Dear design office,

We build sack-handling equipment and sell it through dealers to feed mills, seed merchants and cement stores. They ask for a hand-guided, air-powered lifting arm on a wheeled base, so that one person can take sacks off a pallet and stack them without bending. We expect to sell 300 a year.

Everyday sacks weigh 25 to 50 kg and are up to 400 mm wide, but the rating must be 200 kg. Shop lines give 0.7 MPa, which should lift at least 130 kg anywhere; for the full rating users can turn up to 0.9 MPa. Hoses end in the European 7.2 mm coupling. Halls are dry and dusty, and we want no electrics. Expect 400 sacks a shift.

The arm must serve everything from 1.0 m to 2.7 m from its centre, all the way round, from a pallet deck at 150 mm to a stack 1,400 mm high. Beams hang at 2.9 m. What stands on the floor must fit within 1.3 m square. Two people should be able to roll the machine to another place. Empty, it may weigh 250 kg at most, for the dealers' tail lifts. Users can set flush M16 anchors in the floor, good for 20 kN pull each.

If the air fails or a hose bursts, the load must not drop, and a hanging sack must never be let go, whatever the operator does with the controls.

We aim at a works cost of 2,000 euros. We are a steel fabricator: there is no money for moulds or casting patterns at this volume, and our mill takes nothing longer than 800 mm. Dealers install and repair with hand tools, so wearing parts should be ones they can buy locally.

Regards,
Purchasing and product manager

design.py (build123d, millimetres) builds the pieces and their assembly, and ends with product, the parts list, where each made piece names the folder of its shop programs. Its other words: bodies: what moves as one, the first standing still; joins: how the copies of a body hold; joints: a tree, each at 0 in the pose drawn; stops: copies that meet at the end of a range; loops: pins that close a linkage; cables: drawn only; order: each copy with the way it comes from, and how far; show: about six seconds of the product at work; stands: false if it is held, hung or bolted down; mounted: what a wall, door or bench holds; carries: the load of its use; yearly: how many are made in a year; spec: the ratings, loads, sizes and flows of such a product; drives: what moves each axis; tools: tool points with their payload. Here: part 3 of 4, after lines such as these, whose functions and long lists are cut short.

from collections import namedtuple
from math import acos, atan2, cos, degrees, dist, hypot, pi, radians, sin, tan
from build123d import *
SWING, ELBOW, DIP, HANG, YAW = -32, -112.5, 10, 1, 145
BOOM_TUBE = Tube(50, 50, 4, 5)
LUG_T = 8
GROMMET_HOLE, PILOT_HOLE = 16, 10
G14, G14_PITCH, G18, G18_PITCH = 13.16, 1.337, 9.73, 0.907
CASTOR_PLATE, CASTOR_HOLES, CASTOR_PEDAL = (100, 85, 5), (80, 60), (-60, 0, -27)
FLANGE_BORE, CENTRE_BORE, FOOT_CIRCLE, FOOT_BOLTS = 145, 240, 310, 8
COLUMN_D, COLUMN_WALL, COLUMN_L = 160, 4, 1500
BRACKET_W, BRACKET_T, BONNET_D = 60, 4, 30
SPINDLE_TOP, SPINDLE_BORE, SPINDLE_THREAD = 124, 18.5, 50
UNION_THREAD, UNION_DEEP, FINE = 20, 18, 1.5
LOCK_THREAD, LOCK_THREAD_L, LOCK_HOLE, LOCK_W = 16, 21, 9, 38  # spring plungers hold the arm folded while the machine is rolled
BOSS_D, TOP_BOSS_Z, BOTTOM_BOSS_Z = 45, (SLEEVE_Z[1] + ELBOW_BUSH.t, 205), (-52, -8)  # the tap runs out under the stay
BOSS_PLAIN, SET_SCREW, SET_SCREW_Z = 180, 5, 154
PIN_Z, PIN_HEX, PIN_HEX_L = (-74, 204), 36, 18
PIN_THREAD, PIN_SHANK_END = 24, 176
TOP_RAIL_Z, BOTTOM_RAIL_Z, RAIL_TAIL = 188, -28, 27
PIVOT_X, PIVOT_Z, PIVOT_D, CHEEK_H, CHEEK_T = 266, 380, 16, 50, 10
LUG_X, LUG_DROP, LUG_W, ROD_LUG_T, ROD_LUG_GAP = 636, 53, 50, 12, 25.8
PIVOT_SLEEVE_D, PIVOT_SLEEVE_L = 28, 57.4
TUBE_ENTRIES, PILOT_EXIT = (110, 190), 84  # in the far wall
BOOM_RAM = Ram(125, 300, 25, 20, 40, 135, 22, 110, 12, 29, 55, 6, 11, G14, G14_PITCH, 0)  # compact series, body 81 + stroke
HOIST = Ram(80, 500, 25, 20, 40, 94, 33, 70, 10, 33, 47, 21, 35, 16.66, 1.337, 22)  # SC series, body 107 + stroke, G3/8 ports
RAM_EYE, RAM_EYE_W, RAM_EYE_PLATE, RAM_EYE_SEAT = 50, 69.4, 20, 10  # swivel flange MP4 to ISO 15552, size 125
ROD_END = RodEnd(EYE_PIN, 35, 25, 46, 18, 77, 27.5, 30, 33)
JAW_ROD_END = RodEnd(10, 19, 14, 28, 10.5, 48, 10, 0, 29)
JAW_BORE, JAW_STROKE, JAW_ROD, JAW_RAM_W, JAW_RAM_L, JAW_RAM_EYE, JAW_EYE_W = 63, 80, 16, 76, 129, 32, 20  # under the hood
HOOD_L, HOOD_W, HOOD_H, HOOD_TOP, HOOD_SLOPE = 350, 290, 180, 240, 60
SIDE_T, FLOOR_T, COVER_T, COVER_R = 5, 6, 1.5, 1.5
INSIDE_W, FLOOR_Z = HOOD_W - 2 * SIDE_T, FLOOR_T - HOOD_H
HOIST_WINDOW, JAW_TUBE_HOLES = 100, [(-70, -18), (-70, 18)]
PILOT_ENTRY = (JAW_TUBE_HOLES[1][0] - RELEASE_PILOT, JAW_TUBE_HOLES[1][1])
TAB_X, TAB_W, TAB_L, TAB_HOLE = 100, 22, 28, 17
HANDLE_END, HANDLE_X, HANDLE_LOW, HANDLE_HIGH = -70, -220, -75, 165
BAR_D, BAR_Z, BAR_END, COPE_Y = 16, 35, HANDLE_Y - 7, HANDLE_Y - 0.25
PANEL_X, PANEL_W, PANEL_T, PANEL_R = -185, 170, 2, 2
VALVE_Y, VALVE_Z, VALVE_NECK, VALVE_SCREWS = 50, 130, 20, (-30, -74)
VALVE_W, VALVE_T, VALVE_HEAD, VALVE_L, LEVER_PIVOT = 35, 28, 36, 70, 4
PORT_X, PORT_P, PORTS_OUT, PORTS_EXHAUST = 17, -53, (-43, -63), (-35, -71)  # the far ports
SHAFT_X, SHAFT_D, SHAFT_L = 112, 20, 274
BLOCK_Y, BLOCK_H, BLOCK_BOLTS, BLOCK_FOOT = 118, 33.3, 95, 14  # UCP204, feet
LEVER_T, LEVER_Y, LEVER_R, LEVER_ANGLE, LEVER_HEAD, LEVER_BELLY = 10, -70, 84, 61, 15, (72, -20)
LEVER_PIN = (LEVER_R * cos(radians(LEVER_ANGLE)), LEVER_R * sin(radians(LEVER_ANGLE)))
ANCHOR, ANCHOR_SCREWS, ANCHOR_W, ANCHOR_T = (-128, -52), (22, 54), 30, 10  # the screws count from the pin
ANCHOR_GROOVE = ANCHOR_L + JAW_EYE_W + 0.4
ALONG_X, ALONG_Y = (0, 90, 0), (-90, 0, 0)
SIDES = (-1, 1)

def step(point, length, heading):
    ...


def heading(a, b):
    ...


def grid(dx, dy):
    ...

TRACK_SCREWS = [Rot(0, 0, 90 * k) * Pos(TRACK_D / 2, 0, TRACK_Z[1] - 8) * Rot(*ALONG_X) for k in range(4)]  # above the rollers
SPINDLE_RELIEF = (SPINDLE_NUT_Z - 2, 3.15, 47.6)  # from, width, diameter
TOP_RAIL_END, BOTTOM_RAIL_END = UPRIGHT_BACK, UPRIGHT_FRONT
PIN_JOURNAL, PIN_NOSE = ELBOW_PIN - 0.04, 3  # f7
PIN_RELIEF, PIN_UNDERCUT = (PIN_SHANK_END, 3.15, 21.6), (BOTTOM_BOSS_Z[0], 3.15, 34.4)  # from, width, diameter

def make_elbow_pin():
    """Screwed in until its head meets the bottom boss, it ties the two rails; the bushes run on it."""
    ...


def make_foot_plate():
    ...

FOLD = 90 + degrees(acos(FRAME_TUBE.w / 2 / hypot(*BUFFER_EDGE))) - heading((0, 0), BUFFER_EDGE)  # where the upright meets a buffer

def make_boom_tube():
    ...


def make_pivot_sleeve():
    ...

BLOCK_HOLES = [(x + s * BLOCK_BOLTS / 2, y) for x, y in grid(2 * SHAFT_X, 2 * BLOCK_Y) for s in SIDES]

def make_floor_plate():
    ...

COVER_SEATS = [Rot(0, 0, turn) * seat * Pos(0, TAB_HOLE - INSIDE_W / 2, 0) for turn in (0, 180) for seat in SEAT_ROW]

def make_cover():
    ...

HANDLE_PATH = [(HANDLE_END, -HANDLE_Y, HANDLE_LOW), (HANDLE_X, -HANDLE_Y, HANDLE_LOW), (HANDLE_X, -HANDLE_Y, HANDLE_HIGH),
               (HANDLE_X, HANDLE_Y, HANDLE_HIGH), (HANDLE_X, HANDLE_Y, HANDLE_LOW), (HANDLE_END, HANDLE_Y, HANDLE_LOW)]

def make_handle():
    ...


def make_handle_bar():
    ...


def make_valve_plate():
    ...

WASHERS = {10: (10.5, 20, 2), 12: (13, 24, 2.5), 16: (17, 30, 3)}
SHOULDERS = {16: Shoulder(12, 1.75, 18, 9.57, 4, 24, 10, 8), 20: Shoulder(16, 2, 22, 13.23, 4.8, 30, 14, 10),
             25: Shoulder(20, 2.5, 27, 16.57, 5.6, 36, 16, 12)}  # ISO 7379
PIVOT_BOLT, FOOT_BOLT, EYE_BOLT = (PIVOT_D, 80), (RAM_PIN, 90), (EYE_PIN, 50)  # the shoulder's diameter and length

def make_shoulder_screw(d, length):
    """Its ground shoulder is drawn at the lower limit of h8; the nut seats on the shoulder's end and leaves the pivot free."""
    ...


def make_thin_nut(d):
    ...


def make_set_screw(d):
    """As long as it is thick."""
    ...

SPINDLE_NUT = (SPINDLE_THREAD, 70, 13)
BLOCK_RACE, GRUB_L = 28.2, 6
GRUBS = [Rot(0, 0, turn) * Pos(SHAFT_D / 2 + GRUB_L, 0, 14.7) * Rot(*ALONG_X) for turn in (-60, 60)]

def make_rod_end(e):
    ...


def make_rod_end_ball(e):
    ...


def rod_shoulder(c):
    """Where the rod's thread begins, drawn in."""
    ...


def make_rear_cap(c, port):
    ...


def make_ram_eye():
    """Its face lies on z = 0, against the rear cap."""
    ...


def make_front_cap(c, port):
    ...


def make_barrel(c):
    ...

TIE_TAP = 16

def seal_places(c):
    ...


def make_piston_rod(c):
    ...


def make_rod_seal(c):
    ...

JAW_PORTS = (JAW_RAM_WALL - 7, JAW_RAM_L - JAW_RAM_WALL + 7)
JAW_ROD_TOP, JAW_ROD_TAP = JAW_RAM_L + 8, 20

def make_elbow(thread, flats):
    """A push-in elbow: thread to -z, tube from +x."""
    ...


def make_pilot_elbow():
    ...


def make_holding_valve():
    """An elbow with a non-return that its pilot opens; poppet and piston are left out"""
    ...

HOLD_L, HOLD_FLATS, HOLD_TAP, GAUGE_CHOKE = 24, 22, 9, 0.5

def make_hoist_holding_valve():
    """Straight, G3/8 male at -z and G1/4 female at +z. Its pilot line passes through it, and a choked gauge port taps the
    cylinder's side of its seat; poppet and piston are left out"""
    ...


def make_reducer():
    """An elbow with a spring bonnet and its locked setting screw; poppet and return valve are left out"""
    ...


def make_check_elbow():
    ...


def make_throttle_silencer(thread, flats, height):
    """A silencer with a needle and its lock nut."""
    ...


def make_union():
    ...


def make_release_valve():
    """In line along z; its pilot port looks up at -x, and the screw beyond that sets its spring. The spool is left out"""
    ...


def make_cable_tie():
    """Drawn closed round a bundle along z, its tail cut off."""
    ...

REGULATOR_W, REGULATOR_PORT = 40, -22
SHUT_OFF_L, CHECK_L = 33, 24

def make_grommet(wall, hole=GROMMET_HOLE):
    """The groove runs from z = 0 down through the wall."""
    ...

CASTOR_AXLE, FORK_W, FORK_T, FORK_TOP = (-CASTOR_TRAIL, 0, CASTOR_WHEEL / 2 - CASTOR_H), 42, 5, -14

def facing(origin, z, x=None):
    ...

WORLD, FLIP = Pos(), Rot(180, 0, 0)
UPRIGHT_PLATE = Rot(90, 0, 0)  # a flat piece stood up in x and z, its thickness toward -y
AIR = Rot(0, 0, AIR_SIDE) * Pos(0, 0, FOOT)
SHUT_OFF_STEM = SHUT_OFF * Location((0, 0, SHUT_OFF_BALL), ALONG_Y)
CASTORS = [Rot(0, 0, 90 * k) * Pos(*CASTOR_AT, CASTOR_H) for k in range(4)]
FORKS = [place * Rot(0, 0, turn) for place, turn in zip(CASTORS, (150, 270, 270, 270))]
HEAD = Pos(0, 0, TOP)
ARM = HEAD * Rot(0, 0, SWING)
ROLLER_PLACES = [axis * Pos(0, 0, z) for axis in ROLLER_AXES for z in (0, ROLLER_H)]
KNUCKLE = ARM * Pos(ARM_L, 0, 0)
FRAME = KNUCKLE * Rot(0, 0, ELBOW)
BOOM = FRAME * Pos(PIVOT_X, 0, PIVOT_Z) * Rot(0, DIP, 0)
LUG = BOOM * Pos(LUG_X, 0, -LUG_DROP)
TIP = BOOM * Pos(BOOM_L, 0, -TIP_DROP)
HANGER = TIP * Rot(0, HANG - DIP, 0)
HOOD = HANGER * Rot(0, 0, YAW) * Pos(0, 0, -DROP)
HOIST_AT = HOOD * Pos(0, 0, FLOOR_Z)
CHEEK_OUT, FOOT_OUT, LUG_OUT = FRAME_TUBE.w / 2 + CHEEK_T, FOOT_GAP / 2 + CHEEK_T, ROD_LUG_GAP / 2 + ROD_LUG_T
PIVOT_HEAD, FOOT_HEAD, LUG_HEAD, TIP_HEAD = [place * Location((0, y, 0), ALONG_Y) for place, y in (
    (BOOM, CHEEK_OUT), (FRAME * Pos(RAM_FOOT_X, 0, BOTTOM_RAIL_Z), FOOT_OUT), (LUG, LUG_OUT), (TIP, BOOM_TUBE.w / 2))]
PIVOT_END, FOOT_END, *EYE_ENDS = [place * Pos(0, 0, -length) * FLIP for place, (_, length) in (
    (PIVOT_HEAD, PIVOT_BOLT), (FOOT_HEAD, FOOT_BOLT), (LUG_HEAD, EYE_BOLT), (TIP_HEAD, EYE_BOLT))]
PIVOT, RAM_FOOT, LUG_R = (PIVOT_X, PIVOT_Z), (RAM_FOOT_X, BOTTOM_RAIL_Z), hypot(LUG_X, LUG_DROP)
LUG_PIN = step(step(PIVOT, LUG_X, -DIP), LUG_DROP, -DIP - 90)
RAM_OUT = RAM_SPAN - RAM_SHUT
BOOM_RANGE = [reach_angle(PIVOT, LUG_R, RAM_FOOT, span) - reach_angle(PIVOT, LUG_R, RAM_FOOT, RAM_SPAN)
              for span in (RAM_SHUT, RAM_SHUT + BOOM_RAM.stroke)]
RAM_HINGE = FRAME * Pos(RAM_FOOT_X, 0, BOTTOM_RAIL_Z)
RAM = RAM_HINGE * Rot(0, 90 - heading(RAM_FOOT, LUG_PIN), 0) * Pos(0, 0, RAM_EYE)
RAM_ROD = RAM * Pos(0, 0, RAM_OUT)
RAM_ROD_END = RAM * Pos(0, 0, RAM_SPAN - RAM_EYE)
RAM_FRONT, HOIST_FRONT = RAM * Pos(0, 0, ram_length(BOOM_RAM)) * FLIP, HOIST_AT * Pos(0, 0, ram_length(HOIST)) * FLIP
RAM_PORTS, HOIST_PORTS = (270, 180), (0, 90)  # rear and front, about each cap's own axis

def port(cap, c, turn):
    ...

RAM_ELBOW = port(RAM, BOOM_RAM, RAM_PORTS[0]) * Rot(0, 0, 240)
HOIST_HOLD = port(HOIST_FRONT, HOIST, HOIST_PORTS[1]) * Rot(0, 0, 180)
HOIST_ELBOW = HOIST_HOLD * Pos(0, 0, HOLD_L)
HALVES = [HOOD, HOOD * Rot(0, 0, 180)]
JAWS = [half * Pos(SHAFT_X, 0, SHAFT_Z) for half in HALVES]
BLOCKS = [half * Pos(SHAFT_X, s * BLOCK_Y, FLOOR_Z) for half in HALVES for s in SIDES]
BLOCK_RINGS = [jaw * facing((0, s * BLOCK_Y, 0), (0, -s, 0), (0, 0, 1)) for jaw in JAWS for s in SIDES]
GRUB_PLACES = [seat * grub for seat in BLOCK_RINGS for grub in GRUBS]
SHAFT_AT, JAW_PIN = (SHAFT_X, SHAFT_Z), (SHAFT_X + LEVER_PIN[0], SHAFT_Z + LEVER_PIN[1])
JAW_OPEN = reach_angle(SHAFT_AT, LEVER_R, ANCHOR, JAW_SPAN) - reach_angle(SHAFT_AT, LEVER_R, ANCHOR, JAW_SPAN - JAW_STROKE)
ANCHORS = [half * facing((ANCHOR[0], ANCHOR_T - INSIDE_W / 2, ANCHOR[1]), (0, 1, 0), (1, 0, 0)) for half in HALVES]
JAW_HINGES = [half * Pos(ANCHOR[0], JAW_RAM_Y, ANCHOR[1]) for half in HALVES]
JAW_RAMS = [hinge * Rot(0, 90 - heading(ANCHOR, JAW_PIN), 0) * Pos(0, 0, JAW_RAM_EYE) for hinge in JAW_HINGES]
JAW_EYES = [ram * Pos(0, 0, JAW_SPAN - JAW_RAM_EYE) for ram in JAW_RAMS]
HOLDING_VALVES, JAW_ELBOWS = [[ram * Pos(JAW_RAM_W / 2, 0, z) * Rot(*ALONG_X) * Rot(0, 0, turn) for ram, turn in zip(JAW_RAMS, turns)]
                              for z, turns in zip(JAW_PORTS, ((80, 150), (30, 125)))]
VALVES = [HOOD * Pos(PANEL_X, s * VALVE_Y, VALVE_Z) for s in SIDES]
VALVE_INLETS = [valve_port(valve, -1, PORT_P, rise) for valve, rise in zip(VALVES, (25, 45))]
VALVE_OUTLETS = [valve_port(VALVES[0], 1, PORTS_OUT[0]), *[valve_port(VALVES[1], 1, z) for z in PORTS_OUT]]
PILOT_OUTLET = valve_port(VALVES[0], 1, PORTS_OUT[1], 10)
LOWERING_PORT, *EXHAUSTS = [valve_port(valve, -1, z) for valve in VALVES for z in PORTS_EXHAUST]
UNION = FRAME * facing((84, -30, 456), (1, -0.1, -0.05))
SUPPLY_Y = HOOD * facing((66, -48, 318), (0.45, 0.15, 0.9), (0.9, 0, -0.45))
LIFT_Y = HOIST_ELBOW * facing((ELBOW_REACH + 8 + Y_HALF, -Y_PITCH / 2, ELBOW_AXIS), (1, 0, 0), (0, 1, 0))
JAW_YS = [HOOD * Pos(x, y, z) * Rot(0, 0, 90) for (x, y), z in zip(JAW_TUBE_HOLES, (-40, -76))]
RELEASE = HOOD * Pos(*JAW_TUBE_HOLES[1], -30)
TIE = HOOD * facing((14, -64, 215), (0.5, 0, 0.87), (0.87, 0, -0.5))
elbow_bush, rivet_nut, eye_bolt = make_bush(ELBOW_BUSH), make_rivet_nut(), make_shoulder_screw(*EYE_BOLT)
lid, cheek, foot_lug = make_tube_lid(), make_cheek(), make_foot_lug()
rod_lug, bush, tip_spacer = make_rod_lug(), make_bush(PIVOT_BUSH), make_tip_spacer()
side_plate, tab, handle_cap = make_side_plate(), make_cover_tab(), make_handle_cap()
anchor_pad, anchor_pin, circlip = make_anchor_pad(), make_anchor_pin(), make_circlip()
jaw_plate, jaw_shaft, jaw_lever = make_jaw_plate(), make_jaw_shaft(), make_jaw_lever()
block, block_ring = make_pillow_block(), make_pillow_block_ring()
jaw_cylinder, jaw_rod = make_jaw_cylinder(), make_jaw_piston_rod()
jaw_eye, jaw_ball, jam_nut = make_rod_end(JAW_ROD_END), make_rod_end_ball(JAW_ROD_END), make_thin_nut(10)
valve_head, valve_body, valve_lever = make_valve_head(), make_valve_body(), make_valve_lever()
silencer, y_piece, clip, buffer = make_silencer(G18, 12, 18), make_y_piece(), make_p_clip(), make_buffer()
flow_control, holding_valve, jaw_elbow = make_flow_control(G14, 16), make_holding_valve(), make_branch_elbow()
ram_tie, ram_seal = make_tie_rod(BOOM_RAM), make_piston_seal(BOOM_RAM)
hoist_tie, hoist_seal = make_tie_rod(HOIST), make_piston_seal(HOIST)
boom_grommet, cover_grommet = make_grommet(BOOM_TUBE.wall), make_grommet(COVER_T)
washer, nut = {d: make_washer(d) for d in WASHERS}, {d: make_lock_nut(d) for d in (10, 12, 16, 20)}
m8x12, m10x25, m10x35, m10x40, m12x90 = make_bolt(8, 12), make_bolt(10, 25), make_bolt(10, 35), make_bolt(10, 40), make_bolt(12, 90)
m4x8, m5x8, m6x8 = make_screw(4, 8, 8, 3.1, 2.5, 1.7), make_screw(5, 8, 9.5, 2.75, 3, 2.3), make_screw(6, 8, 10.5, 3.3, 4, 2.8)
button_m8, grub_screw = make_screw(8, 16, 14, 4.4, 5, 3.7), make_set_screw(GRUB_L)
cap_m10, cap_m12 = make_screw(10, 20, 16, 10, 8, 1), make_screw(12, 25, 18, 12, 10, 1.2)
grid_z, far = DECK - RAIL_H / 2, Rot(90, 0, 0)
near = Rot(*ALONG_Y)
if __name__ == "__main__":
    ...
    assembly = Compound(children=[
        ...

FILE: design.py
        FRAME * Location((BOTTOM_RAIL_END, 0, BOTTOM_RAIL_Z), ALONG_X) * make_foot_plate(),  # Foot plate-1
        *[RAM_HINGE * Pos(0, y, 0) * UPRIGHT_PLATE * foot_lug for y in (CHEEK_T - FOOT_OUT, FOOT_OUT)],  # Foot lug
        FRAME * make_elbow_pin(),  # Elbow pin-1
        FRAME * Location((-PIN_JOURNAL / 2 - SET_SCREW, 0, SET_SCREW_Z), (0, -90, 0)) * make_set_screw(SET_SCREW),  # Set screw-1

        BOOM * make_boom_tube(),  # Boom tube-1
        BOOM * Pos(0, -PIVOT_SLEEVE_L / 2, 0) * near * make_pivot_sleeve(),  # Pivot sleeve-1
        *[LUG * Pos(0, y, 0) * Rot(0, 90, 0) * UPRIGHT_PLATE * rod_lug for y in (ROD_LUG_T - LUG_OUT, LUG_OUT)],  # Rod lug
        *[BOOM * facing((0, s * PIVOT_SLEEVE_L / 2, 0), (0, s, 0)) * bush for s in SIDES],  # Pivot bush
        *[BOOM * Pos(x, -BOOM_TUBE.w / 2, 0) * far * boom_grommet for x in TUBE_ENTRIES],  # Boom grommet
        BOOM * Pos(PILOT_EXIT, -BOOM_TUBE.w / 2, 0) * far * make_grommet(BOOM_TUBE.wall, PILOT_HOLE),  # Boom pilot grommet-1
        PIVOT_HEAD * make_shoulder_screw(*PIVOT_BOLT),  # Pivot bolt-1
        FOOT_HEAD * make_shoulder_screw(*FOOT_BOLT),  # Ram foot bolt-1
        LUG_HEAD * eye_bolt,  # Lug bolt-1
        TIP_HEAD * eye_bolt,  # Tip bolt-1
        PIVOT_END * washer[12],  # Pivot washer-1
        PIVOT_END * Pos(0, 0, WASHERS[12][2]) * nut[12],  # Pivot nut-1
        FOOT_END * nut[20],  # Ram nut-1
        *[place * washer[16] for place in EYE_ENDS],  # Eye washer
        *[place * Pos(0, 0, WASHERS[16][2]) * nut[16] for place in EYE_ENDS],  # Eye nut

        RAM * make_ram_eye(),  # Ram eye-1
        *[RAM * Pos(x, y, -RAM_EYE_SEAT) * FLIP * cap_m12 for x, y in grid(BOOM_RAM.ties, BOOM_RAM.ties)],  # Ram eye screw
        RAM * make_rear_cap(BOOM_RAM, RAM_PORTS[0]),  # Ram rear cap-1
        RAM_FRONT * make_front_cap(BOOM_RAM, RAM_PORTS[1]),  # Ram front cap-1
        RAM * Pos(0, 0, BOOM_RAM.cap_l) * make_barrel(BOOM_RAM),  # Ram barrel-1
        *[RAM * Pos(x, y, 0) * ram_tie for x, y in grid(BOOM_RAM.ties, BOOM_RAM.ties)],  # Ram tie rod
        RAM_FRONT * Pos(0, 0, 3 - BOOM_RAM.nose_l) * make_rod_seal(BOOM_RAM),  # Ram rod seal-1
        RAM_ROD * make_piston_rod(BOOM_RAM),  # Ram piston rod-1
        *[RAM_ROD * Pos(0, 0, z) * ram_seal for z in seal_places(BOOM_RAM)],  # Ram piston seal
        RAM_ROD * Pos(0, 0, rod_shoulder(BOOM_RAM)) * make_thin_nut(BOOM_RAM.thread),  # Ram jam nut-1
        RAM_ROD_END * make_rod_end(ROD_END),  # Ram rod end-1
        RAM_ROD_END * make_rod_end_ball(ROD_END),  # Ram rod end ball-1
        RAM_ELBOW * make_holding_valve(),  # Ram holding valve-1
        port(RAM_FRONT, BOOM_RAM, RAM_PORTS[1]) * make_throttle_silencer(BOOM_RAM.port, 17, 24),  # Ram silencer-1

        *[TIP * facing((0, s * ROD_END.wide / 2, 0), (0, s, 0)) * tip_spacer for s in SIDES],  # Tip spacer
        HANGER * make_rod_end(ROD_END),  # Tip rod end-1
        HANGER * make_rod_end_ball(ROD_END),  # Tip rod end ball-1
        HOIST_AT * Pos(0, 0, rod_shoulder(HOIST)) * make_thin_nut(HOIST.thread),  # Hoist jam nut-1
        HOIST_AT * make_piston_rod(HOIST),  # Hoist piston rod-1
        *[HOIST_AT * Pos(0, 0, z) * hoist_seal for z in seal_places(HOIST)],  # Hoist piston seal
        HOIST_AT * make_rear_cap(HOIST, HOIST_PORTS[0]),  # Hoist rear cap-1
        HOIST_FRONT * make_front_cap(HOIST, HOIST_PORTS[1]),  # Hoist front cap-1
        HOIST_AT * Pos(0, 0, HOIST.cap_l) * make_barrel(HOIST),  # Hoist barrel-1
        *[HOIST_AT * Pos(x, y, 0) * hoist_tie for x, y in grid(HOIST.ties, HOIST.ties)],  # Hoist tie rod
        HOIST_FRONT * Pos(0, 0, 3 - HOIST.nose_l) * make_rod_seal(HOIST),  # Hoist rod seal-1
        HOIST_HOLD * make_hoist_holding_valve(),  # Hoist holding valve-1
        HOIST_ELBOW * make_reducer(),  # Hoist reducer-1
        port(HOIST_AT, HOIST, HOIST_PORTS[0]) * make_throttle_silencer(HOIST.port, 19, 24),  # Hoist silencer-1
        *[HOOD * Pos(x, y, -HOOD_H) * FLIP * cap_m10 for x, y in grid(HOIST.ties, HOIST.ties)],  # Hoist screw

        HOOD * Pos(0, 0, -HOOD_H) * make_floor_plate(),  # Floor plate-1
        *[half * Pos(0, -INSIDE_W / 2, 0) * UPRIGHT_PLATE * side_plate for half in HALVES],  # Side plate
        *[HOOD * seat * Pos(0, -TAB_HOLE, -COVER_T - FLOOR_T) * Rot(0, 0, 90) * tab for seat in COVER_SEATS],  # Cover tab
        HOOD * make_handle(),  # Handle-1
        HOOD * Pos(HANDLE_X, 0, BAR_Z) * Rot(0, 0, 90) * make_handle_bar(),  # Handle bar-1
        *[HOOD * Location(HANDLE_PATH[k], ALONG_X) * handle_cap for k in (0, -1)],  # Handle cap
        HOOD * make_valve_plate(),  # Valve plate-1
        HOOD * make_cover(),  # Cover-1
        *[HOOD * seat * m6x8 for seat in COVER_SEATS],  # Cover screw
        *[HOOD * Pos(x, y, 0) * cover_grommet for x, y in JAW_TUBE_HOLES],  # Cover grommet
        HOOD * Pos(*PILOT_ENTRY, 0) * make_grommet(COVER_T, PILOT_HOLE),  # Pilot grommet-1

        *[jaw * jaw_plate for jaw in JAWS],  # Jaw plate
        *[jaw * near * jaw_shaft for jaw in JAWS],  # Jaw shaft
        *[jaw * Pos(0, LEVER_Y, 0) * UPRIGHT_PLATE * jaw_lever for jaw in JAWS],  # Jaw lever
        *[place * block for place in BLOCKS],  # Pillow block
        *[place * block_ring for place in BLOCK_RINGS],  # Pillow block ring
        *[place * grub_screw for place in GRUB_PLACES],  # Grub screw
        *[HOOD * Pos(x, y, FLOOR_Z + BLOCK_FOOT) * washer[10] for x, y in BLOCK_HOLES],  # Block washer
        *[HOOD * Pos(x, y, -HOOD_H) * FLIP * m10x35 for x, y in BLOCK_HOLES],  # Block bolt
        *[HOOD * Pos(x, y, FLOOR_Z + BLOCK_FOOT + WASHERS[10][2]) * nut[10] for x, y in BLOCK_HOLES],  # Block nut
        *[place * Pos(0, 0, -ANCHOR_T) * anchor_pad for place in ANCHORS],  # Anchor pad
        *[place * anchor_pin for place in ANCHORS],  # Anchor pin
        *[place * Pos(0, 0, ANCHOR_GROOVE + 0.05) * circlip for place in ANCHORS],  # Anchor circlip
        *[place * Pos(x, 0, -ANCHOR_T - SIDE_T) * FLIP * button_m8 for place in ANCHORS for x in ANCHOR_SCREWS],  # Anchor screw
        *[ram * jaw_cylinder for ram in JAW_RAMS],  # Jaw cylinder
        *[ram * Pos(0, 0, JAW_STROKE) * jaw_rod for ram in JAW_RAMS],  # Jaw piston rod
        *[ram * Pos(0, 0, JAW_STROKE + JAW_ROD_TOP) * jam_nut for ram in JAW_RAMS],  # Jaw jam nut
        *[eye * jaw_eye for eye in JAW_EYES],  # Jaw rod end
        *[eye * jaw_ball for eye in JAW_EYES],  # Jaw rod end ball
        *[jaw * Pos(LEVER_PIN[0], LEVER_Y, LEVER_PIN[1]) * near * m10x40 for jaw in JAWS],  # Lever bolt
        *[eye * Pos(0, -JAW_ROD_END.wide / 2, 0) * far * nut[10] for eye in JAW_EYES],  # Lever nut
        *[place * jaw_elbow for place in JAW_ELBOWS],  # Jaw elbow
        *[place * holding_valve for place in HOLDING_VALVES],  # Holding valve
        RELEASE * make_release_valve(),  # Release valve-1

        VALVES[0] * valve_body,  # Lift valve body-1
        VALVES[0] * valve_head,  # Lift valve head-1
        VALVES[0] * Location((LEVER_PIVOT, 0, 0), (0, -90, 0)) * valve_lever,  # Lift valve lever-1
        VALVES[1] * valve_body,  # Grip valve body-1
        VALVES[1] * valve_head,  # Grip valve head-1
        VALVES[1] * Location((LEVER_PIVOT, 0, 0), (0, -105, 0)) * valve_lever,  # Grip valve lever-1
        *[valve * Location((-PANEL_T, 0, z), (0, -90, 0)) * m4x8 for valve in VALVES for z in VALVE_SCREWS],  # Valve screw
        VALVE_INLETS[0] * flow_control,  # Lift flow control-1
        VALVE_INLETS[1] * make_check_elbow(),  # Grip check elbow-1
        VALVE_OUTLETS[0] * make_elbow(G14, 16),  # Valve elbow-1
        PILOT_OUTLET * make_pilot_elbow(),  # Pilot elbow-1
        *[place * flow_control for place in VALVE_OUTLETS[1:]],  # Jaw flow control
        LOWERING_PORT * make_throttle_silencer(G18, 12, 18),  # Lowering throttle-1
        *[place * silencer for place in EXHAUSTS],  # Valve silencer
        UNION * make_union(),  # Tube union-1
        *[place * y_piece for place in (SUPPLY_Y, LIFT_Y, *JAW_YS)],  # Y piece
        TIE * make_cable_tie(),  # Cable tie-1
    ])


# ---- The product

def spot(frame, *point):
    return list((frame * Pos(*point or (0, 0, 0))).position)


def aim(frame, *way):
    return list((frame * Pos(*way)).position - frame.position)


def each(piece, count):
    return [f"{piece}-{k + 1}" for k in range(count)]


def one(*pieces, number=1):
    return [f"{piece}-{number}" for piece in pieces]


def half(piece, k, count):
    """The k-th run of count copies."""
    return each(piece, (k + 1) * count)[k * count:]


RED, ZINC, BLACK, BRIGHT = "#dc1414 paint", "zinc steel", "black plastic", "bright steel"
S235, S355, CUTTING = "mild steel S235", "structural steel S355", "free-cutting steel 11SMnPb30"
C45, CRMO = "steel C45", "alloy steel 42CrMo4"


def made(material, finish, *names):
    return {name: {"folder": name.lower().replace(" ", "_"), "material": material, "finish": finish} for name in names}


def standard(size, *names):
    return {name: {"bought": size} for name in names}


def unit(sold_as, material, finish, grams, *threads):
    return {"bought": sold_as, "material": material, "finish": finish, "grams": grams, **({"threads": list(threads)} if threads else {})}


def thread(male, d, pitch, start, end):
    start, end = [p if isinstance(p, (list, tuple)) else (0, 0, p) for p in (start, end)]
    return {"male": male, "d": d, "pitch": pitch, "from": list(start), "to": list(end)}


def pivot_bolt(d, length, grams):
    s = SHOULDERS[d]
    return unit(f"shoulder screw {d} x {length}, M{s.thread}, ISO 7379, 12.9", "alloy steel 12.9", BRIGHT, grams,
                thread(True, s.thread, s.pitch, -length - s.neck_l, -length - s.tail))


def ram_pieces(name, c, ports, sold_as, grams):
    def port_thread(turn):
        return thread(False, c.port, c.port_pitch, *[(*step((0, 0), c.cap / 2 - deep, turn), c.cap_l / 2) for deep in (0, 13)])
    return {
        f"{name} rear cap": unit(sold_as, "aluminium", "black paint", grams[0], port_thread(ports[0])),
        f"{name} front cap": unit(sold_as, "aluminium", "black paint", grams[1], port_thread(ports[1])),
        f"{name} barrel": unit(sold_as, "aluminium", "aluminium", grams[2]),
        f"{name} tie rod": unit(sold_as, "steel", ZINC, grams[3], thread(False, c.tie, {10: 1.5, 12: 1.75}[c.tie], 0, TIE_TAP)),
        f"{name} piston rod": unit(sold_as, "steel C45", "chrome", grams[4],
                                   thread(True, c.thread, FINE, rod_shoulder(c), rod_shoulder(c) + c.thread_l)),
        f"{name} piston seal": unit(sold_as, "rubber NBR", "black rubber", grams[5]),
        f"{name} rod seal": unit(sold_as, "rubber NBR", "black rubber", 3)}


def rod_end_pieces(name, e, sold_as, grams):
    screwed = thread(not e.flats, e.bore, FINE, -e.reach, e.thread_l - e.reach)
    return {name: unit(sold_as, "steel", ZINC, grams[0], screwed), f"{name} ball": unit(sold_as, "bearing steel", "chrome", grams[1])}


def valve_pieces(name, sold_as):
    ports = [(-1, PORT_P, G14, G14_PITCH), *[(1, z, G14, G14_PITCH) for z in PORTS_OUT], *[(-1, z, G18, G18_PITCH) for z in PORTS_EXHAUST]]
    threads = [thread(False, d, pitch, (PORT_X, s * VALVE_W / 2, z), (PORT_X, s * (VALVE_W / 2 - 9), z)) for s, z, d, pitch in ports]
    return {f"{name} body": unit(sold_as, "aluminium", "aluminium", 150, *threads,
                                 *[thread(False, 4, 0.7, (0, 0, z), (9, 0, z)) for z in VALVE_SCREWS]),
            f"{name} head": unit(sold_as, "PA6-GF30", BLACK, 45), f"{name} lever": unit(sold_as, "steel", BLACK, 25)}


def fitting(sold_as, finish, grams, d, pitch, length, *more):
    return unit(sold_as, "brass", finish, grams, thread(True, d, pitch, 0, -length), *more)


CASTOR = "heavy-duty swivel castor with brake, 100 x 37 cast nylon wheel, plate 100 x 85, 700 kg"
HUB_TAPER = "taper roller bearing 32911, 55 x 80 x 17, 73 kN static"
TRACK_ROLLER = "sealed yoke track roller NUTR 25 X, 25 x 52 x 25, cylindrical tyre, 37 kN static"
BLOCK = "cast iron pillow block UCP204 for a 20 mm shaft, 6.6 kN static, tapped for two M6 grub screws"
JAW_RAM = "compact air cylinder 63 x 80 with rear eye, 2805 N at 9 bar"
ROTARY = "rotary air union M20 x 1.5, push-in for 8 mm tube, 10 bar"
SHUT = "mini ball valve G1/4, venting, male to female, T handle, 15 bar"

pieces = {
    **made(S235, RED, "Castor pad", "Centre plate", "Gusset", "Air bracket", "Tube lid", "Cover tab", "Cover", "Handle",
           "Handle cap", "Handle bar", "Valve plate"),
    **made(S355, RED, "Base rail", "Cross bar", "Short bar", "Core bar", "Foot flange", "Column tube", "Spindle web", "Head tube",
           "Column cap", "Track seat", "Hub", "Arm tube", "Hub saddle", "Sleeve saddle", "Elbow sleeve", "Arm stub", "Post", "Brace",
           "Lower roller plate", "Upper roller plate", "Top rail", "Bottom rail", "Upright", "Stay", "Top boss", "Bottom boss", "Cheek",
           "Foot plate", "Foot lug", "Lock lug", "Boom tube", "Pivot sleeve", "Rod lug", "Floor plate", "Side plate", "Jaw plate", "Jaw shaft",
           "Jaw lever", "Anchor pad", "Anchor pin"),
    # C45 and 42CrMo4 are bought quenched and tempered.
    **made(C45, BRIGHT, "Track ring", "Seal ring"),
    **made(CRMO, BRIGHT, "Spindle"), **made(CRMO, "blackened steel", "Elbow pin"),
    **made(CUTTING, ZINC, "Tip spacer"), **made(CUTTING, "blackened steel", "Roller sleeve"),
    **made("aluminium 6061-T6", "black anodised", "Hub cap"),

    # Screws without a lock nut go in with medium thread locker.
    **standard("ISO4017 M8x12", "Castor bolt"), **standard("ISO4017 M10x25", "Foot bolt"), **standard("ISO4017 M12x90", "Roller bolt"),
    **standard("ISO4017 M10x35", "Block bolt"), **standard("ISO4017 M10x40", "Lever bolt"),
    **standard("ISO4762 M10x20", "Hoist screw"), **standard("ISO4762 M12x25", "Ram eye screw"),
    **standard("ISO7380 M5x8", "Clip screw"), **standard("ISO7380 M6x8", "Cover screw", "Track screw"), **standard("ISO7045 M4x8", "Valve screw"),
    "Anchor screw": {"bought": "ISO7380 M8x16", "finish": RED},
    **standard("ISO4026 M5x5", "Set screw"), **standard("ISO4026 M6x6", "Grub screw"),
    **standard("ISO7089 M10", "Block washer", "Foot washer"),
    **standard("ISO7089 M12", "Pivot washer"), **standard("ISO7089 M16", "Eye washer"),
    **standard("ISO7040 M10", "Block nut", "Lever nut"), **standard("ISO7040 M12", "Roller nut", "Pivot nut"),
    **standard("ISO7040 M16", "Eye nut"), **standard("ISO7040 M20", "Ram nut"),
    **standard("ISO4035 M10", "Jaw jam nut"), **standard("ISO4035 M20x1.5", "Hoist jam nut", "Ram jam nut"),
    "Pivot bolt": pivot_bolt(*PIVOT_BOLT, 171), "Ram foot bolt": pivot_bolt(*FOOT_BOLT, 520),
    "Lug bolt": pivot_bolt(*EYE_BOLT, 223), "Tip bolt": pivot_bolt(*EYE_BOLT, 223),
    "Rivet nut": unit("blind rivet nut M8, flat head, sheet 3.5-6, steel", "steel", ZINC, 7.3, thread(False, 8, 1.25, -11, -19)),
    "Roller inner": unit(TRACK_ROLLER, "bearing steel 100Cr6", BRIGHT, 110),
    "Roller tyre": unit(TRACK_ROLLER, "bearing steel 100Cr6", BRIGHT, 171),
    "Spindle nut": unit("self-locking bearing nut GUK M50 x 1.5", "steel", ZINC, 165,
                        thread(False, SPINDLE_THREAD, FINE, 0, SPINDLE_NUT[2])),
    "Anchor circlip": {**unit("shaft circlip DIN 471 16 x 1, groove 15.2 x 1.1", "spring steel", "blackened steel", 0.7), "flexible": True},
    "Hub circlip": {**unit("circlip for an 80 mm bore, DIN 472, 2.5 thick", "spring steel", "blackened steel", 22), "flexible": True},
    "Castor plate": unit(CASTOR, "steel", ZINC, 420), "Castor fork": unit(CASTOR, "steel", ZINC, 620),
    "Castor wheel": unit(CASTOR, "PA6", "#d8c08c plastic", 200), "Castor pedal": unit(CASTOR, "steel", "black paint", 62),
    "Hub bearing cup": unit(HUB_TAPER, "bearing steel 100Cr6", BRIGHT, 95),
    "Hub bearing cone": unit(HUB_TAPER, "bearing steel 100Cr6", BRIGHT, 180),
    "Elbow bearing": unit("flanged composite bush 35 x 39 x 26, flange 47", "mild steel strip with sintered bronze and PTFE lining",
                          "tin-plated steel", 53),
    "Hub seal": unit("rotary shaft seal 65 x 80 x 8, type A, nbr", "rubber NBR", "black rubber", 30),
    "Pivot bush": unit("flanged wrapped bush 16 x 18 x 17, flange 24 x 1", "bronze", "bronze", 9),
    "Pillow block": unit(BLOCK, "cast iron", "#1c2430 paint", 588),
    "Pillow block ring": unit(BLOCK, "bearing steel 100Cr6", BRIGHT, 72,
                              *[thread(False, 6, 1, *[spot(grub, 0, 0, r - SHAFT_D / 2 - GRUB_L) for r in (BLOCK_RACE / 2, SHAFT_D / 2)])
                                for grub in GRUBS]),
    **ram_pieces("Ram", BOOM_RAM, RAM_PORTS, "compact air cylinder 125 x 300, outside thread M20 x 1.5, G1/4, 11045 N at 9 bar",
                 (900, 900, 1100, 300, 2150, 13)),
    "Ram eye": unit("swivel flange MP4 for a 125 cylinder, bushed eye 25 x 70", "aluminium", "black paint", 1180),
    **ram_pieces("Hoist", HOIST, HOIST_PORTS, "tie-rod air cylinder SC 80 x 500, pulls 4082 N at 9 bar", (680, 720, 1150, 330, 2900, 8)),
    **rod_end_pieces("Ram rod end", ROD_END, "rod end PHS20, female M20 x 1.5, 42 kN", (286, 94)),
    **rod_end_pieces("Tip rod end", ROD_END, "rod end PHS20, female M20 x 1.5, 42 kN", (286, 94)),
    **rod_end_pieces("Jaw rod end", JAW_ROD_END, "rod end POS10, male M10, 14 kN", (37, 17)),
    "Jaw cylinder": unit(JAW_RAM, "aluminium", "aluminium", 1250,
                         *[thread(False, G14, G14_PITCH, (JAW_RAM_W / 2, 0, z), (JAW_RAM_W / 2 - 9, 0, z)) for z in JAW_PORTS]),
    "Jaw piston rod": unit(JAW_RAM, "steel C45", "chrome", 290,
                           thread(False, JAW_ROD_END.bore, FINE, JAW_ROD_TOP, JAW_ROD_TOP - JAW_ROD_TAP)),
    **valve_pieces("Lift valve", "hand lever air valve 5/3, exhaust centre, spring return, G1/4, 10 bar"),
    **valve_pieces("Grip valve", "hand lever air valve 5/3, closed centre, detent one way and spring return the other, G1/4, 10 bar"),
    **{name: fitting("push-in elbow G1/4, 8 mm tube, swivelling, 10 bar", BLACK, 22, G14, G14_PITCH, 7)
       for name in ("Inlet elbow", "Valve elbow")},
    "Pilot elbow": fitting("push-in elbow G1/4, 4 mm tube, swivelling, 10 bar", BLACK, 20, G14, G14_PITCH, 7),
    "Jaw elbow": fitting("push-in elbow G1/4, 8 mm tube, with a 4 mm branch on top, 10 bar", BLACK, 25, G14, G14_PITCH, 7),
    **{name: fitting("pilot-operated non-return elbow G1/4 with manual release, 8 mm tube, 4 mm pilot, 10 bar", BLACK, 45,
                     G14, G14_PITCH, 7) for name in ("Holding valve", "Ram holding valve")},
    "Hoist holding valve": fitting("pilot-operated non-return valve G3/8 male, G1/4 female, with manual release, 4 mm pilot and gauge "
                                   "ports, 10 bar", BLACK, 65, HOIST.port, HOIST.port_pitch, 7,
                                   thread(False, G14, G14_PITCH, HOLD_L, HOLD_L - HOLD_TAP)),
    "Hoist reducer": fitting("pressure reducing elbow G1/4 with free return flow, 1 to 8 bar, 8 mm tube, 10 bar", BLACK, 45,
                             G14, G14_PITCH, 7),
    "Release valve": unit("in-line air valve 2/2, normally open, free return flow, diaphragm pilot adjustable 0.5 to 2 bar, "
                          "push-in 8 and 4 mm, 10 bar", "PBT-GF30", BLACK, 45),
    "Jaw flow control": fitting("two-way flow control elbow G1/4, 8 mm tube, 10 bar", BLACK, 28, G14, G14_PITCH, 7),
    "Lift flow control": fitting("meter-in flow control elbow G1/4, 8 mm tube, 10 bar", BLACK, 28, G14, G14_PITCH, 7),
    "Grip check elbow": fitting("push-in elbow G1/4 with non-return valve, 8 mm tube, 10 bar", "nickel", 55, G14, G14_PITCH, 7),
    "Ram silencer": fitting("sintered air silencer G1/4 with one-way throttle", "brass", 28, BOOM_RAM.port, BOOM_RAM.port_pitch, 6),
    "Hoist silencer": fitting("sintered air silencer G3/8 with one-way throttle", "brass", 40, HOIST.port, HOIST.port_pitch, 6),
    "Lowering throttle": fitting("sintered air silencer G1/8 with throttle, 2.8 mm seat", "brass", 15, G18, G18_PITCH, 6),
    "Valve silencer": fitting("sintered air silencer G1/8", "brass", 8, G18, G18_PITCH, 6),
    "Coupler plug": fitting("air coupler plug, nominal 7.2, G1/4 male", "nickel", 22, G14, G14_PITCH, 8),
    "Check valve": fitting("non-return air valve G1/4, male to female, 10 bar", "nickel", 35, G14, G14_PITCH, 9,
                           thread(False, G14, G14_PITCH, CHECK_L, CHECK_L - 10)),
    "Shutoff body": fitting(SHUT, "nickel", 62, G14, G14_PITCH, 9, thread(False, G14, G14_PITCH, SHUT_OFF_L, SHUT_OFF_L - 10)),
    "Shutoff handle": unit(SHUT, "aluminium", "red paint", 7),
    "Filter regulator": unit("air filter-regulator G1/4 with gauge and back-flow, 40 micron, 0.5 to 10 bar", "aluminium",
                             "dark grey paint", 330, thread(True, BONNET_D, FINE, 0, 14),
                             *[thread(False, G14, G14_PITCH, (0, s * REGULATOR_W / 2, REGULATOR_PORT),
                                      (0, s * (REGULATOR_W / 2 - 11), REGULATOR_PORT)) for s in SIDES]),
    "Bonnet nut": unit("panel nut M30 x 1.5", "PA6-GF30", BLACK, 4, thread(False, BONNET_D, FINE, 0, 6)),
    "Rotary union stem": fitting(ROTARY, "nickel", 85, UNION_THREAD, FINE, 14),
    "Rotary union head": unit(ROTARY, "aluminium", "black paint", 35),
    "Tube union": unit("push-in straight union, 8 mm tube, 10 bar", "PBT-GF30", BLACK, 8),
    "Y piece": unit("push-in Y connector, 8 mm tube, 10 bar", "PBT-GF30", BLACK, 14),
    "Tube clip": unit("one-piece nylon clip for 8 mm tube and an M5 screw", "PA6", BLACK, 1.5),
    "Buffer": unit("rubber stop buffer 30 x 25 with M8 stud", "rubber NR", "black rubber", 36, thread(True, 8, 1.25, 0, -20)),
    "Lock plunger": unit("spring indexing plunger M16 x 1.5 with rest position, 8 mm pin, stroke 8", "steel", ZINC, 90,
                         thread(True, LOCK_THREAD, FINE, 0, LOCK_THREAD_L)),
    **{name: unit(f"rubber grommet for a 16 mm hole, {wall} mm wall", "rubber", "black rubber", 2)
       for name, wall in (("Column grommet", COLUMN_WALL + 1), ("Boom grommet", BOOM_TUBE.wall), ("Cover grommet", COVER_T))},
    **{name: unit(f"rubber grommet for a 10 mm hole, {wall} mm wall", "rubber", "black rubber", 1)
       for name, wall in (("Pilot grommet", COVER_T), ("Boom pilot grommet", BOOM_TUBE.wall))},
    "Cable tie": {**unit("cable tie 3.6 x 140, nylon, 180 N", "pa66", "natural white nylon", 0.7), "flexible": True},
}

# Threads that the shop cuts.
for name, planned in {
    "Spindle": [thread(True, SPINDLE_THREAD, FINE, SPINDLE_TOP, sum(SPINDLE_RELIEF[:2])),
                thread(False, UNION_THREAD, FINE, SPINDLE_TOP, SPINDLE_TOP - UNION_DEEP)],
    "Elbow pin": [thread(True, PIN_THREAD, FINE, PIN_Z[1], sum(PIN_RELIEF[:2]))],
    "Top boss": [thread(False, PIN_THREAD, FINE, BOSS_PLAIN, TOP_BOSS_Z[1])],
    "Lock lug": [thread(False, LOCK_THREAD, FINE, 0, LUG_T)],
}.items():
    pieces[name]["threads"] = planned

FRAME_WELDMENT = [*one("Top rail", "Bottom rail", "Upright", "Stay", "Top boss", "Bottom boss", "Foot plate"), *each("Tube lid", 3),
                  *each("Cheek", 2), *each("Foot lug", 2), "Lock lug-2"]
RAM_BODY = [*one("Ram rear cap", "Ram front cap", "Ram barrel", "Ram rod seal"), *each("Ram tie rod", 4)]
RAM_PISTON = ["Ram piston rod-1", *each("Ram piston seal", 2)]
HOIST_BODY = [*one("Hoist rear cap", "Hoist front cap", "Hoist barrel", "Hoist rod seal"), *each("Hoist tie rod", 4)]
HOIST_PISTON = ["Hoist piston rod-1", *each("Hoist piston seal", 2)]

bodies = {
    "base": ["Base rail-1"],
    # The rotary union's head is drawn round with the arm by its tube
    "arm": [*one("Hub", "Arm tube", "Hub saddle", "Sleeve saddle", "Elbow sleeve", "Arm stub", "Post", "Brace", "Lower roller plate",
                 "Upper roller plate", "Hub seal", "Hub cap", "Rotary union head", "Lock lug", "Lock plunger"),
            *[c for piece in ("Hub circlip", "Hub bearing cup", "Elbow bearing", "Roller sleeve", "Roller bolt", "Roller nut",
                              "Rivet nut", "Buffer") for c in each(piece, 2)],
            *each("Roller inner", 4), *each("Tube clip", 3), *each("Clip screw", 3)],
    "frame": [*FRAME_WELDMENT, *one("Elbow pin", "Set screw", "Pivot bolt", "Pivot washer", "Pivot nut", "Ram foot bolt", "Ram nut",
                                    "Tube union"), "Lock plunger-2"],
    "boom": [*one("Boom tube", "Pivot sleeve", "Lug bolt", "Tip bolt", "Ram rod end ball", "Tip rod end ball", "Boom pilot grommet"),
             *[c for piece in ("Rod lug", "Pivot bush", "Boom grommet", "Tip spacer", "Eye washer", "Eye nut") for c in each(piece, 2)]],
    "ram": [*RAM_BODY, *one("Ram eye", "Ram holding valve", "Ram silencer"), *each("Ram eye screw", 4)],
    "ram rod": [*RAM_PISTON, *one("Ram jam nut", "Ram rod end")],
    "hanger": [*HOIST_PISTON, *one("Hoist jam nut", "Tip rod end")],
    "hood": [*HOIST_BODY, *one("Hoist holding valve", "Hoist reducer", "Hoist silencer", "Floor plate", "Handle", "Handle bar",
                               "Valve plate", "Cover", "Pilot elbow", "Lowering throttle", "Lift flow control", "Grip check elbow",
                               "Valve elbow", "Release valve", "Pilot grommet", "Cable tie", "Lift valve body", "Lift valve head",
                               "Grip valve body", "Grip valve head"), *each("Valve silencer", 3),
             *[c for piece in ("Side plate", "Handle cap", "Cover grommet", "Anchor pad", "Anchor pin", "Anchor circlip",
                              "Jaw flow control") for c in each(piece, 2)],
             *[c for piece in ("Hoist screw", "Pillow block", "Anchor screw", "Valve screw", "Y piece") for c in each(piece, 4)],
             *[c for piece in ("Cover tab", "Cover screw", "Block washer", "Block bolt", "Block nut") for c in each(piece, 8)]],
    "lift lever": ["Lift valve lever-1"], "grip lever": ["Grip valve lever-1"], "shutoff": ["Shutoff handle-1"],
}


def joint(name, kind, on, moves, frame, axis, **more):
    return {"name": name, "type": kind, "on": on, "moves": moves, "at": spot(frame), "axis": aim(frame, *axis), **more}


X, Y, Z = (1, 0, 0), (0, 1, 0), (0, 0, 1)
MX, MY, MZ = (-1, 0, 0), (0, -1, 0), (0, 0, -1)
ELBOW_RANGE = [-FOLD - ELBOW, FOLD - ELBOW]

joints = [
    joint("swing", "hinge", "base", "arm", ARM, Z),
    joint("elbow", "hinge", "arm", "frame", KNUCKLE, Z, range=ELBOW_RANGE),
    joint("boom", "hinge", "frame", "boom", BOOM, MY, range=BOOM_RANGE),
    joint("ram swing", "hinge", "frame", "ram", RAM_HINGE, MY),
    joint("ram stroke", "slide", "ram", "ram rod", RAM, Z, range=[-RAM_OUT, BOOM_RAM.stroke - RAM_OUT]),
    # The rod end's ball also lets the gripper sway a little sideways
    joint("tip", "hinge", "boom", "hanger", TIP, Y, slack=True),
    # The hoist turns on its rod only as far as the tubes allow, about a quarter turn each way
    joint("hoist", "turn-slide", "hanger", "hood", HANGER, MZ, range=[0, HOIST.stroke]),
    # Springs inside both valves centre their levers, and a detent holds the grip lever at shut only
    joint("lift lever", "hinge", "hood", "lift lever", VALVES[0] * Pos(LEVER_PIVOT, 0, 0), Y, range=[-15, 15],
          holds_by=one("Lift valve lever", "Lift valve head")),
    joint("grip lever", "hinge", "hood", "grip lever", VALVES[1] * Pos(LEVER_PIVOT, 0, 0), Y, range=[0, 30],
          holds_by=one("Grip valve lever", "Grip valve head")),
    joint("shutoff", "hinge", "base", "shutoff", SHUT_OFF_STEM, Z, range=[0, 90], holds_by=one("Shutoff handle", "Shutoff body")),
]
loops = [{"between": ["ram rod", "boom"], "at": spot(LUG), "axis": aim(LUG, *Y)}]

# 200 kg asks 0.51 MPa of the hoist, and of the boom from 0.55 MPa at the bottom to 0.8 at the top. Works air of 0.7 MPa lifts 150 kg
# anywhere, and 200 kg by the hoist and the boom's lowest third; 0.9 MPa lifts it to the top. Peak is at the cylinders' 1.0 MPa limit.
# The hoist's own reducer stalls it at 245 kg. The boom stalls at 230 kg at the top and 360 kg at the very bottom, where it puts
# 12.4 kN m on the column; column and studs are sized for that.
# A jaw shuts with 212 N m, twice what 200 kg wedges it open with. Speeds are those of lifting 50 kg; the 8 mm tube halves them at the
# full load. Any load is lowered at 10 deg/s and 200 mm/s at most.
WORKING, LIMIT, REDUCED, PAYLOAD = 0.9, 1.0, 0.6, 200


def drive(name, by, area, lever, speed, working=WORKING, limit=LIMIT):
    return {"joint": name, "by": by, "rated": round(working * area * lever), "peak": round(limit * area * lever), "speed": speed}


def lever_arm(centre, anchor, pin):
    """In metres."""
    return abs(dist(centre, anchor) * sin(radians(heading(anchor, centre) - heading(anchor, pin)))) / 1000


drives = [drive("boom", one("Ram barrel", "Ram piston rod"), pi * BOOM_RAM.bore ** 2 / 4, lever_arm(PIVOT, RAM_FOOT, LUG_PIN), 13),
          drive("hoist.slide", one("Hoist barrel", "Hoist piston rod"), pi * (HOIST.bore ** 2 - HOIST.rod ** 2) / 4, 1, 300,
                REDUCED, REDUCED)]

for k, n in enumerate((1, 2)):
    bodies[f"jaw {n}"] = [*one("Jaw plate", "Jaw shaft", "Jaw lever", "Jaw rod end ball", "Lever bolt", "Lever nut", number=n),
                          *half("Pillow block ring", k, 2), *half("Grub screw", k, 4)]
    bodies[f"jaw cylinder {n}"] = one("Jaw cylinder", "Jaw elbow", "Holding valve", number=n)
    bodies[f"jaw rod {n}"] = one("Jaw piston rod", "Jaw jam nut", "Jaw rod end", number=n)
    joints += [joint(f"jaw {n}", "hinge", "hood", f"jaw {n}", JAWS[k], MY, range=[0, JAW_OPEN]),
               joint(f"jaw swing {n}", "hinge", "hood", f"jaw cylinder {n}", JAW_HINGES[k], MY),
               joint(f"jaw stroke {n}", "slide", f"jaw cylinder {n}", f"jaw rod {n}", JAW_RAMS[k], Z, range=[-JAW_STROKE, 0])]
    loops.append({"between": [f"jaw rod {n}", f"jaw {n}"], "at": spot(JAW_EYES[k]), "axis": aim(JAW_EYES[k], *Y)})
    drives.append(drive(f"jaw {n}", one("Jaw cylinder", "Jaw piston rod", number=n), pi * JAW_BORE ** 2 / 4,
                        lever_arm(SHAFT_AT, ANCHOR, JAW_PIN), 90))

for n, place in enumerate(ROLLER_PLACES, 1):
    bodies[f"roller {n}"] = [f"Roller tyre-{n}"]
    joints.append(joint(f"roller {n}", "hinge", "arm", f"roller {n}", place, Z))

# Each castor's pedal latches over centre and presses a shoe on its wheel; latch and shoe are left out
for n, place in enumerate(FORKS, 1):
    bodies.update({f"fork {n}": [f"Castor fork-{n}"], f"wheel {n}": [f"Castor wheel-{n}"], f"pedal {n}": [f"Castor pedal-{n}"]})
    joints += [joint(f"swivel {n}", "hinge", "base", f"fork {n}", place, Z),
               joint(f"wheel {n}", "hinge", f"fork {n}", f"wheel {n}", place * Pos(CASTOR_AXLE), Y),
               joint(f"brake {n}", "hinge", f"fork {n}", f"pedal {n}", place * Pos(CASTOR_PEDAL), MY, range=[0, 15],
                     holds_by=one("Castor pedal", "Castor fork", number=n))]


def joined(how, piece, *others):
    return [[piece, other, how] for other in others]


# All welds are MIG, with a throat as thick as the thinner wall. Butt welds in column and arm go right through and are dressed flush.
joins = [
    *[join for k in range(4) for join in joined("weld", f"Base rail-{k + 1}", f"Base rail-{(k + 1) % 4 + 1}")],
    *joined("weld", "Core bar-1", "Base rail-1", "Base rail-3", "Centre plate-1"),
    *[join for k, rail in enumerate(("Base rail-2", "Base rail-4")) for bar in half("Cross bar", k, 3)
      for join in joined("weld", bar, rail, "Core bar-1", "Centre plate-1")],
    *[join for n, (bar, rail) in enumerate(((1, 3), (4, 3), (3, 1), (6, 1)), 1)
      for join in joined("weld", f"Short bar-{n}", f"Cross bar-{bar}", f"Base rail-{rail}")],
    *[join for k in range(4) for join in joined("weld", f"Castor pad-{k + 1}", f"Base rail-{k + 1}", f"Base rail-{(k + 3) % 4 + 1}")],
    *joined("weld", "Column tube-1", *one("Foot flange", "Track seat", "Air bracket"), *each("Gusset", 4)),
    *joined("weld", "Foot flange-1", *each("Gusset", 4)),
    *joined("weld", "Track seat-1", *one("Spindle web", "Head tube")), *joined("weld", "Head tube-1", "Column cap-1"),
    *joined("weld", "Arm tube-1", *one("Hub saddle", "Sleeve saddle", "Arm stub", "Post")),
    *joined("weld", "Arm stub-1", *one("Elbow sleeve", "Sleeve saddle", "Brace")),
    *joined("weld", "Hub-1", "Hub saddle-1"), *joined("weld", "Elbow sleeve-1", "Sleeve saddle-1"),
    *joined("weld", "Post-1", *one("Brace", "Lower roller plate", "Upper roller plate")),
    *joined("weld", "Lower roller plate-1", "Lock lug-1"), *joined("weld", "Upright-1", "Lock lug-2"),
    *joined("weld", "Upright-1", *one("Top rail", "Bottom rail", "Stay", "Foot plate"), "Tube lid-3", *each("Cheek", 2)),
    *joined("weld", "Top rail-1", *one("Stay", "Top boss", "Tube lid")),
    *joined("weld", "Bottom rail-1", "Bottom boss-1", "Tube lid-2", "Foot plate-1"), *joined("weld", "Foot plate-1", *each("Foot lug", 2)),
    *joined("weld", "Boom tube-1", "Pivot sleeve-1", *each("Rod lug", 2)),
    *joined("weld", "Handle-1", *one("Handle bar", "Valve plate"), *each("Handle cap", 2)),
    *joined("weld", "Handle bar-1", "Valve plate-1"),
    *[join for k, n in enumerate((1, 2)) for join in (
        *joined("weld", f"Side plate-{n}", *one("Floor plate", "Handle"), *half("Cover tab", k, 4)),
        *joined("weld", f"Jaw plate-{n}", *one("Jaw shaft", "Jaw lever", number=n)),
        *joined("weld", f"Anchor pad-{n}", f"Anchor pin-{n}"))],
    *joined("crimp", "Arm tube-1", *each("Rivet nut", 2)),
    *joined("press", "Spindle-1", *one("Column cap", "Spindle web")),
    *joined("press", "Hub-1", *each("Hub bearing cup", 2), *one("Hub seal", "Hub cap")),
    *joined("press", "Elbow sleeve-1", *each("Elbow bearing", 2)),
    *joined("press", "Pivot sleeve-1", *each("Pivot bush", 2)),
]


def put(copies, frame=WORLD, way=Z, travel=100):
    return {"put": [copies] if isinstance(copies, str) else copies, "from": aim(frame, *way), "travel": travel}


def led(copies, frame, *moves):
    """Put in by several straight moves, given from its place outward."""
    return {"put": [copies] if isinstance(copies, str) else copies, "path": [aim(frame, *move) for move in moves]}


def group(name, first, *steps):
    return {"group": name, "steps": [{"put": [first] if isinstance(first, str) else first}, *steps]}


def bolted(bolt, frame, size, kind, n):
    return [put(bolt, frame, Y, size[1] + 30), put(f"{kind} washer-{n}", frame, MY, 40), put(f"{kind} nut-{n}", frame, MY, 40)]


def valve_steps(name, k, exhausts, elbows, *way_out):
    return [group(name, one(f"{name} body", f"{name} head", f"{name} lever"), put(exhausts, HOOD, MY, 20),
                  put(elbows[0], HOOD, MY, 20), put(elbows[1], HOOD, Y, 20), put(elbows[2], HOOD, Y, 20)),
            led(f"@{name}", HOOD, *way_out), put(half("Valve screw", k, 2), HOOD, MX, 20)]


order = [
    group("base", "Core bar-1", put(each("Cross bar", 6)), put("Base rail-2", way=MX), put("Base rail-4", way=X), put(each("Short bar", 4)),
          put("Base rail-1", way=Y), put("Base rail-3", way=MY), put(each("Castor pad", 4), way=MZ), put("Centre plate-1"),
          *[put(one("Castor plate", "Castor fork", "Castor wheel", "Castor pedal", number=n), way=MZ, travel=20) for n in range(1, 5)],
          *[led(bolt, place, (0, 0, -12.3), (x, y, 0)) for k, place in enumerate(CASTORS)
            for bolt, (x, y) in zip(half("Castor bolt", k, 4), grid(*CASTOR_HOLES))]),
    {"put": ["@base"]},
    # The track's seat is turned, and cap and web are bored, in the welded head before the spindle is pressed in.
    group("head", "Track seat-1", put("Spindle web-1", way=MZ, travel=60), put("Head tube-1"), put("Column cap-1"),
          put("Spindle-1", travel=250)),
    group("column", "Foot flange-1", put("Column tube-1"), put(each("Gusset", 4)), put("@head"), put("Air bracket-1", AIR, X)),
    put("@column"), *[put(copy, travel=50) for copy in each("Foot washer", FOOT_BOLTS) + each("Foot bolt", FOOT_BOLTS)],
    group("air unit", "Filter regulator-1", put(one("Shutoff body", "Shutoff handle"), AIR, Y, 20), put("Check valve-1", AIR, Y, 20),
          put("Coupler plug-1", AIR, Y, 20), put("Inlet elbow-1", AIR, MY, 20)),
    put("@air unit", way=MZ, travel=60), put("Bonnet nut-1", travel=60), put("Column grommet-1", AIR, X, 20),

    # Hub and sleeve are bored with their saddles on; a jig with a mandrel in each bore holds them while the arm is welded between.
    group("hub end", "Hub-1", put("Hub saddle-1", ARM, X)),
    group("elbow end", "Elbow sleeve-1", put("Sleeve saddle-1", ARM, MX), put("Arm stub-1", ARM, MX)),
    group("arm", "Arm tube-1", put("@hub end", ARM, MX), put("@elbow end", way=MZ), put("Post-1", way=MZ), put("Brace-1", ARM, Y),
          put("Upper roller plate-1", ARM, MX), put("Lower roller plate-1", way=MZ), put("Lock lug-1", way=MZ),
          put("Hub circlip-1", way=MZ, travel=60), put(one("Hub bearing cup", "Hub bearing cone"), way=MZ, travel=60),
          put("Hub circlip-2", travel=60), put(one("Hub bearing cup", "Hub bearing cone", number=2), travel=60),
          put("Hub seal-1", way=MZ, travel=20), put("Elbow bearing-1", way=MZ, travel=30), put("Elbow bearing-2", travel=30),
          *[put(f"{piece}-{n}", ARM, way, 30) for piece in ("Rivet nut", "Buffer") for n, way in ((1, MY), (2, Y))],
          put(each("Tube clip", 3), travel=20), put(each("Clip screw", 3), travel=20)),
    put("Track ring-1", travel=400), *[put(screw, HEAD * seat, Z, 20) for screw, seat in zip(each("Track screw", 4), TRACK_SCREWS)],
    put("Seal ring-1", travel=130), put("@arm", travel=400), put("Spindle nut-1", travel=40), put("Hub cap-1", travel=20),
    put(one("Rotary union stem", "Rotary union head"), travel=60),
    *[s for k, n in enumerate((1, 2)) for s in (
        group(f"rollers {n}", f"Roller sleeve-{n}",
              *[put(one("Roller inner", "Roller tyre", number=2 * n - i), way=MZ, travel=60) for i in range(2)]),
        put(f"@rollers {n}", ARM, (0, SIDES[k], 0), 60),
        put(f"Roller bolt-{n}", way=MZ, travel=90), put(f"Roller nut-{n}", travel=30))],
    put("Lock plunger-1", ARM, X, 60),

    # Each boss is bored in its own welded rail; the frame is then welded on a dummy pin.
    group("top rail", "Top rail-1", put("Top boss-1", way=MZ, travel=60), put("Tube lid-1", FRAME, MX, 20), put("Stay-1", travel=20)),
    group("bottom rail", "Bottom rail-1", put("Bottom boss-1", way=MZ, travel=70), put("Tube lid-2", FRAME, MX, 20)),
    group("frame", "@bottom rail", put("Upright-1"), put("@top rail", FRAME, MX), put("Tube lid-3", travel=20),
          put("Foot plate-1", FRAME, X, 20), put(each("Foot lug", 2), FRAME, X, 20),
          put("Cheek-1", FRAME, MY, 20), put("Cheek-2", FRAME, Y, 20), put("Lock lug-2", FRAME, MY, 20)),
    put("@frame", FRAME, X, 100), put("Elbow pin-1", way=MZ, travel=290), put("Set screw-1", FRAME, MX, 20),
    put("Lock plunger-2", way=MZ, travel=60),

    group("boom", "Boom tube-1", put("Pivot sleeve-1", BOOM, Y, 70), put(each("Rod lug", 2), BOOM, MZ, 30),
          put("Pivot bush-1", BOOM, MY, 30), put("Pivot bush-2", BOOM, Y, 30),
          put([*each("Boom grommet", 2), "Boom pilot grommet-1"], BOOM, MY, 20)),
    put("@boom", BOOM, X, 80), *bolted("Pivot bolt-1", BOOM, PIVOT_BOLT, "Pivot", 1),
    group("ram", [*RAM_BODY, *RAM_PISTON], put("Ram jam nut-1", RAM, Z, 50), put(one("Ram rod end", "Ram rod end ball"), RAM, Z, 40),
          put("Ram eye-1", RAM, MZ, 20), put(each("Ram eye screw", 4), RAM, MZ, 30),
          put("Ram holding valve-1", RAM, MY, 20), put("Ram silencer-1", RAM, MX, 20)),
    put("@ram", RAM, X, 150), put("Ram foot bolt-1", FRAME, Y, FOOT_BOLT[1] + 30), put("Ram nut-1", FRAME, MY, 40),
    *bolted("Lug bolt-1", BOOM, EYE_BOLT, "Eye", 1),

    group("handle", "Handle-1",
          {**put("Handle bar-1", HOOD, MX, 40), "turn": {"at": spot(HOOD, HANDLE_X, 0, BAR_Z), "axis": aim(HOOD, *X), "angle": 25}},
          put("Valve plate-1", HOOD, X, 40), put(each("Handle cap", 2), HOOD, X, 20)),
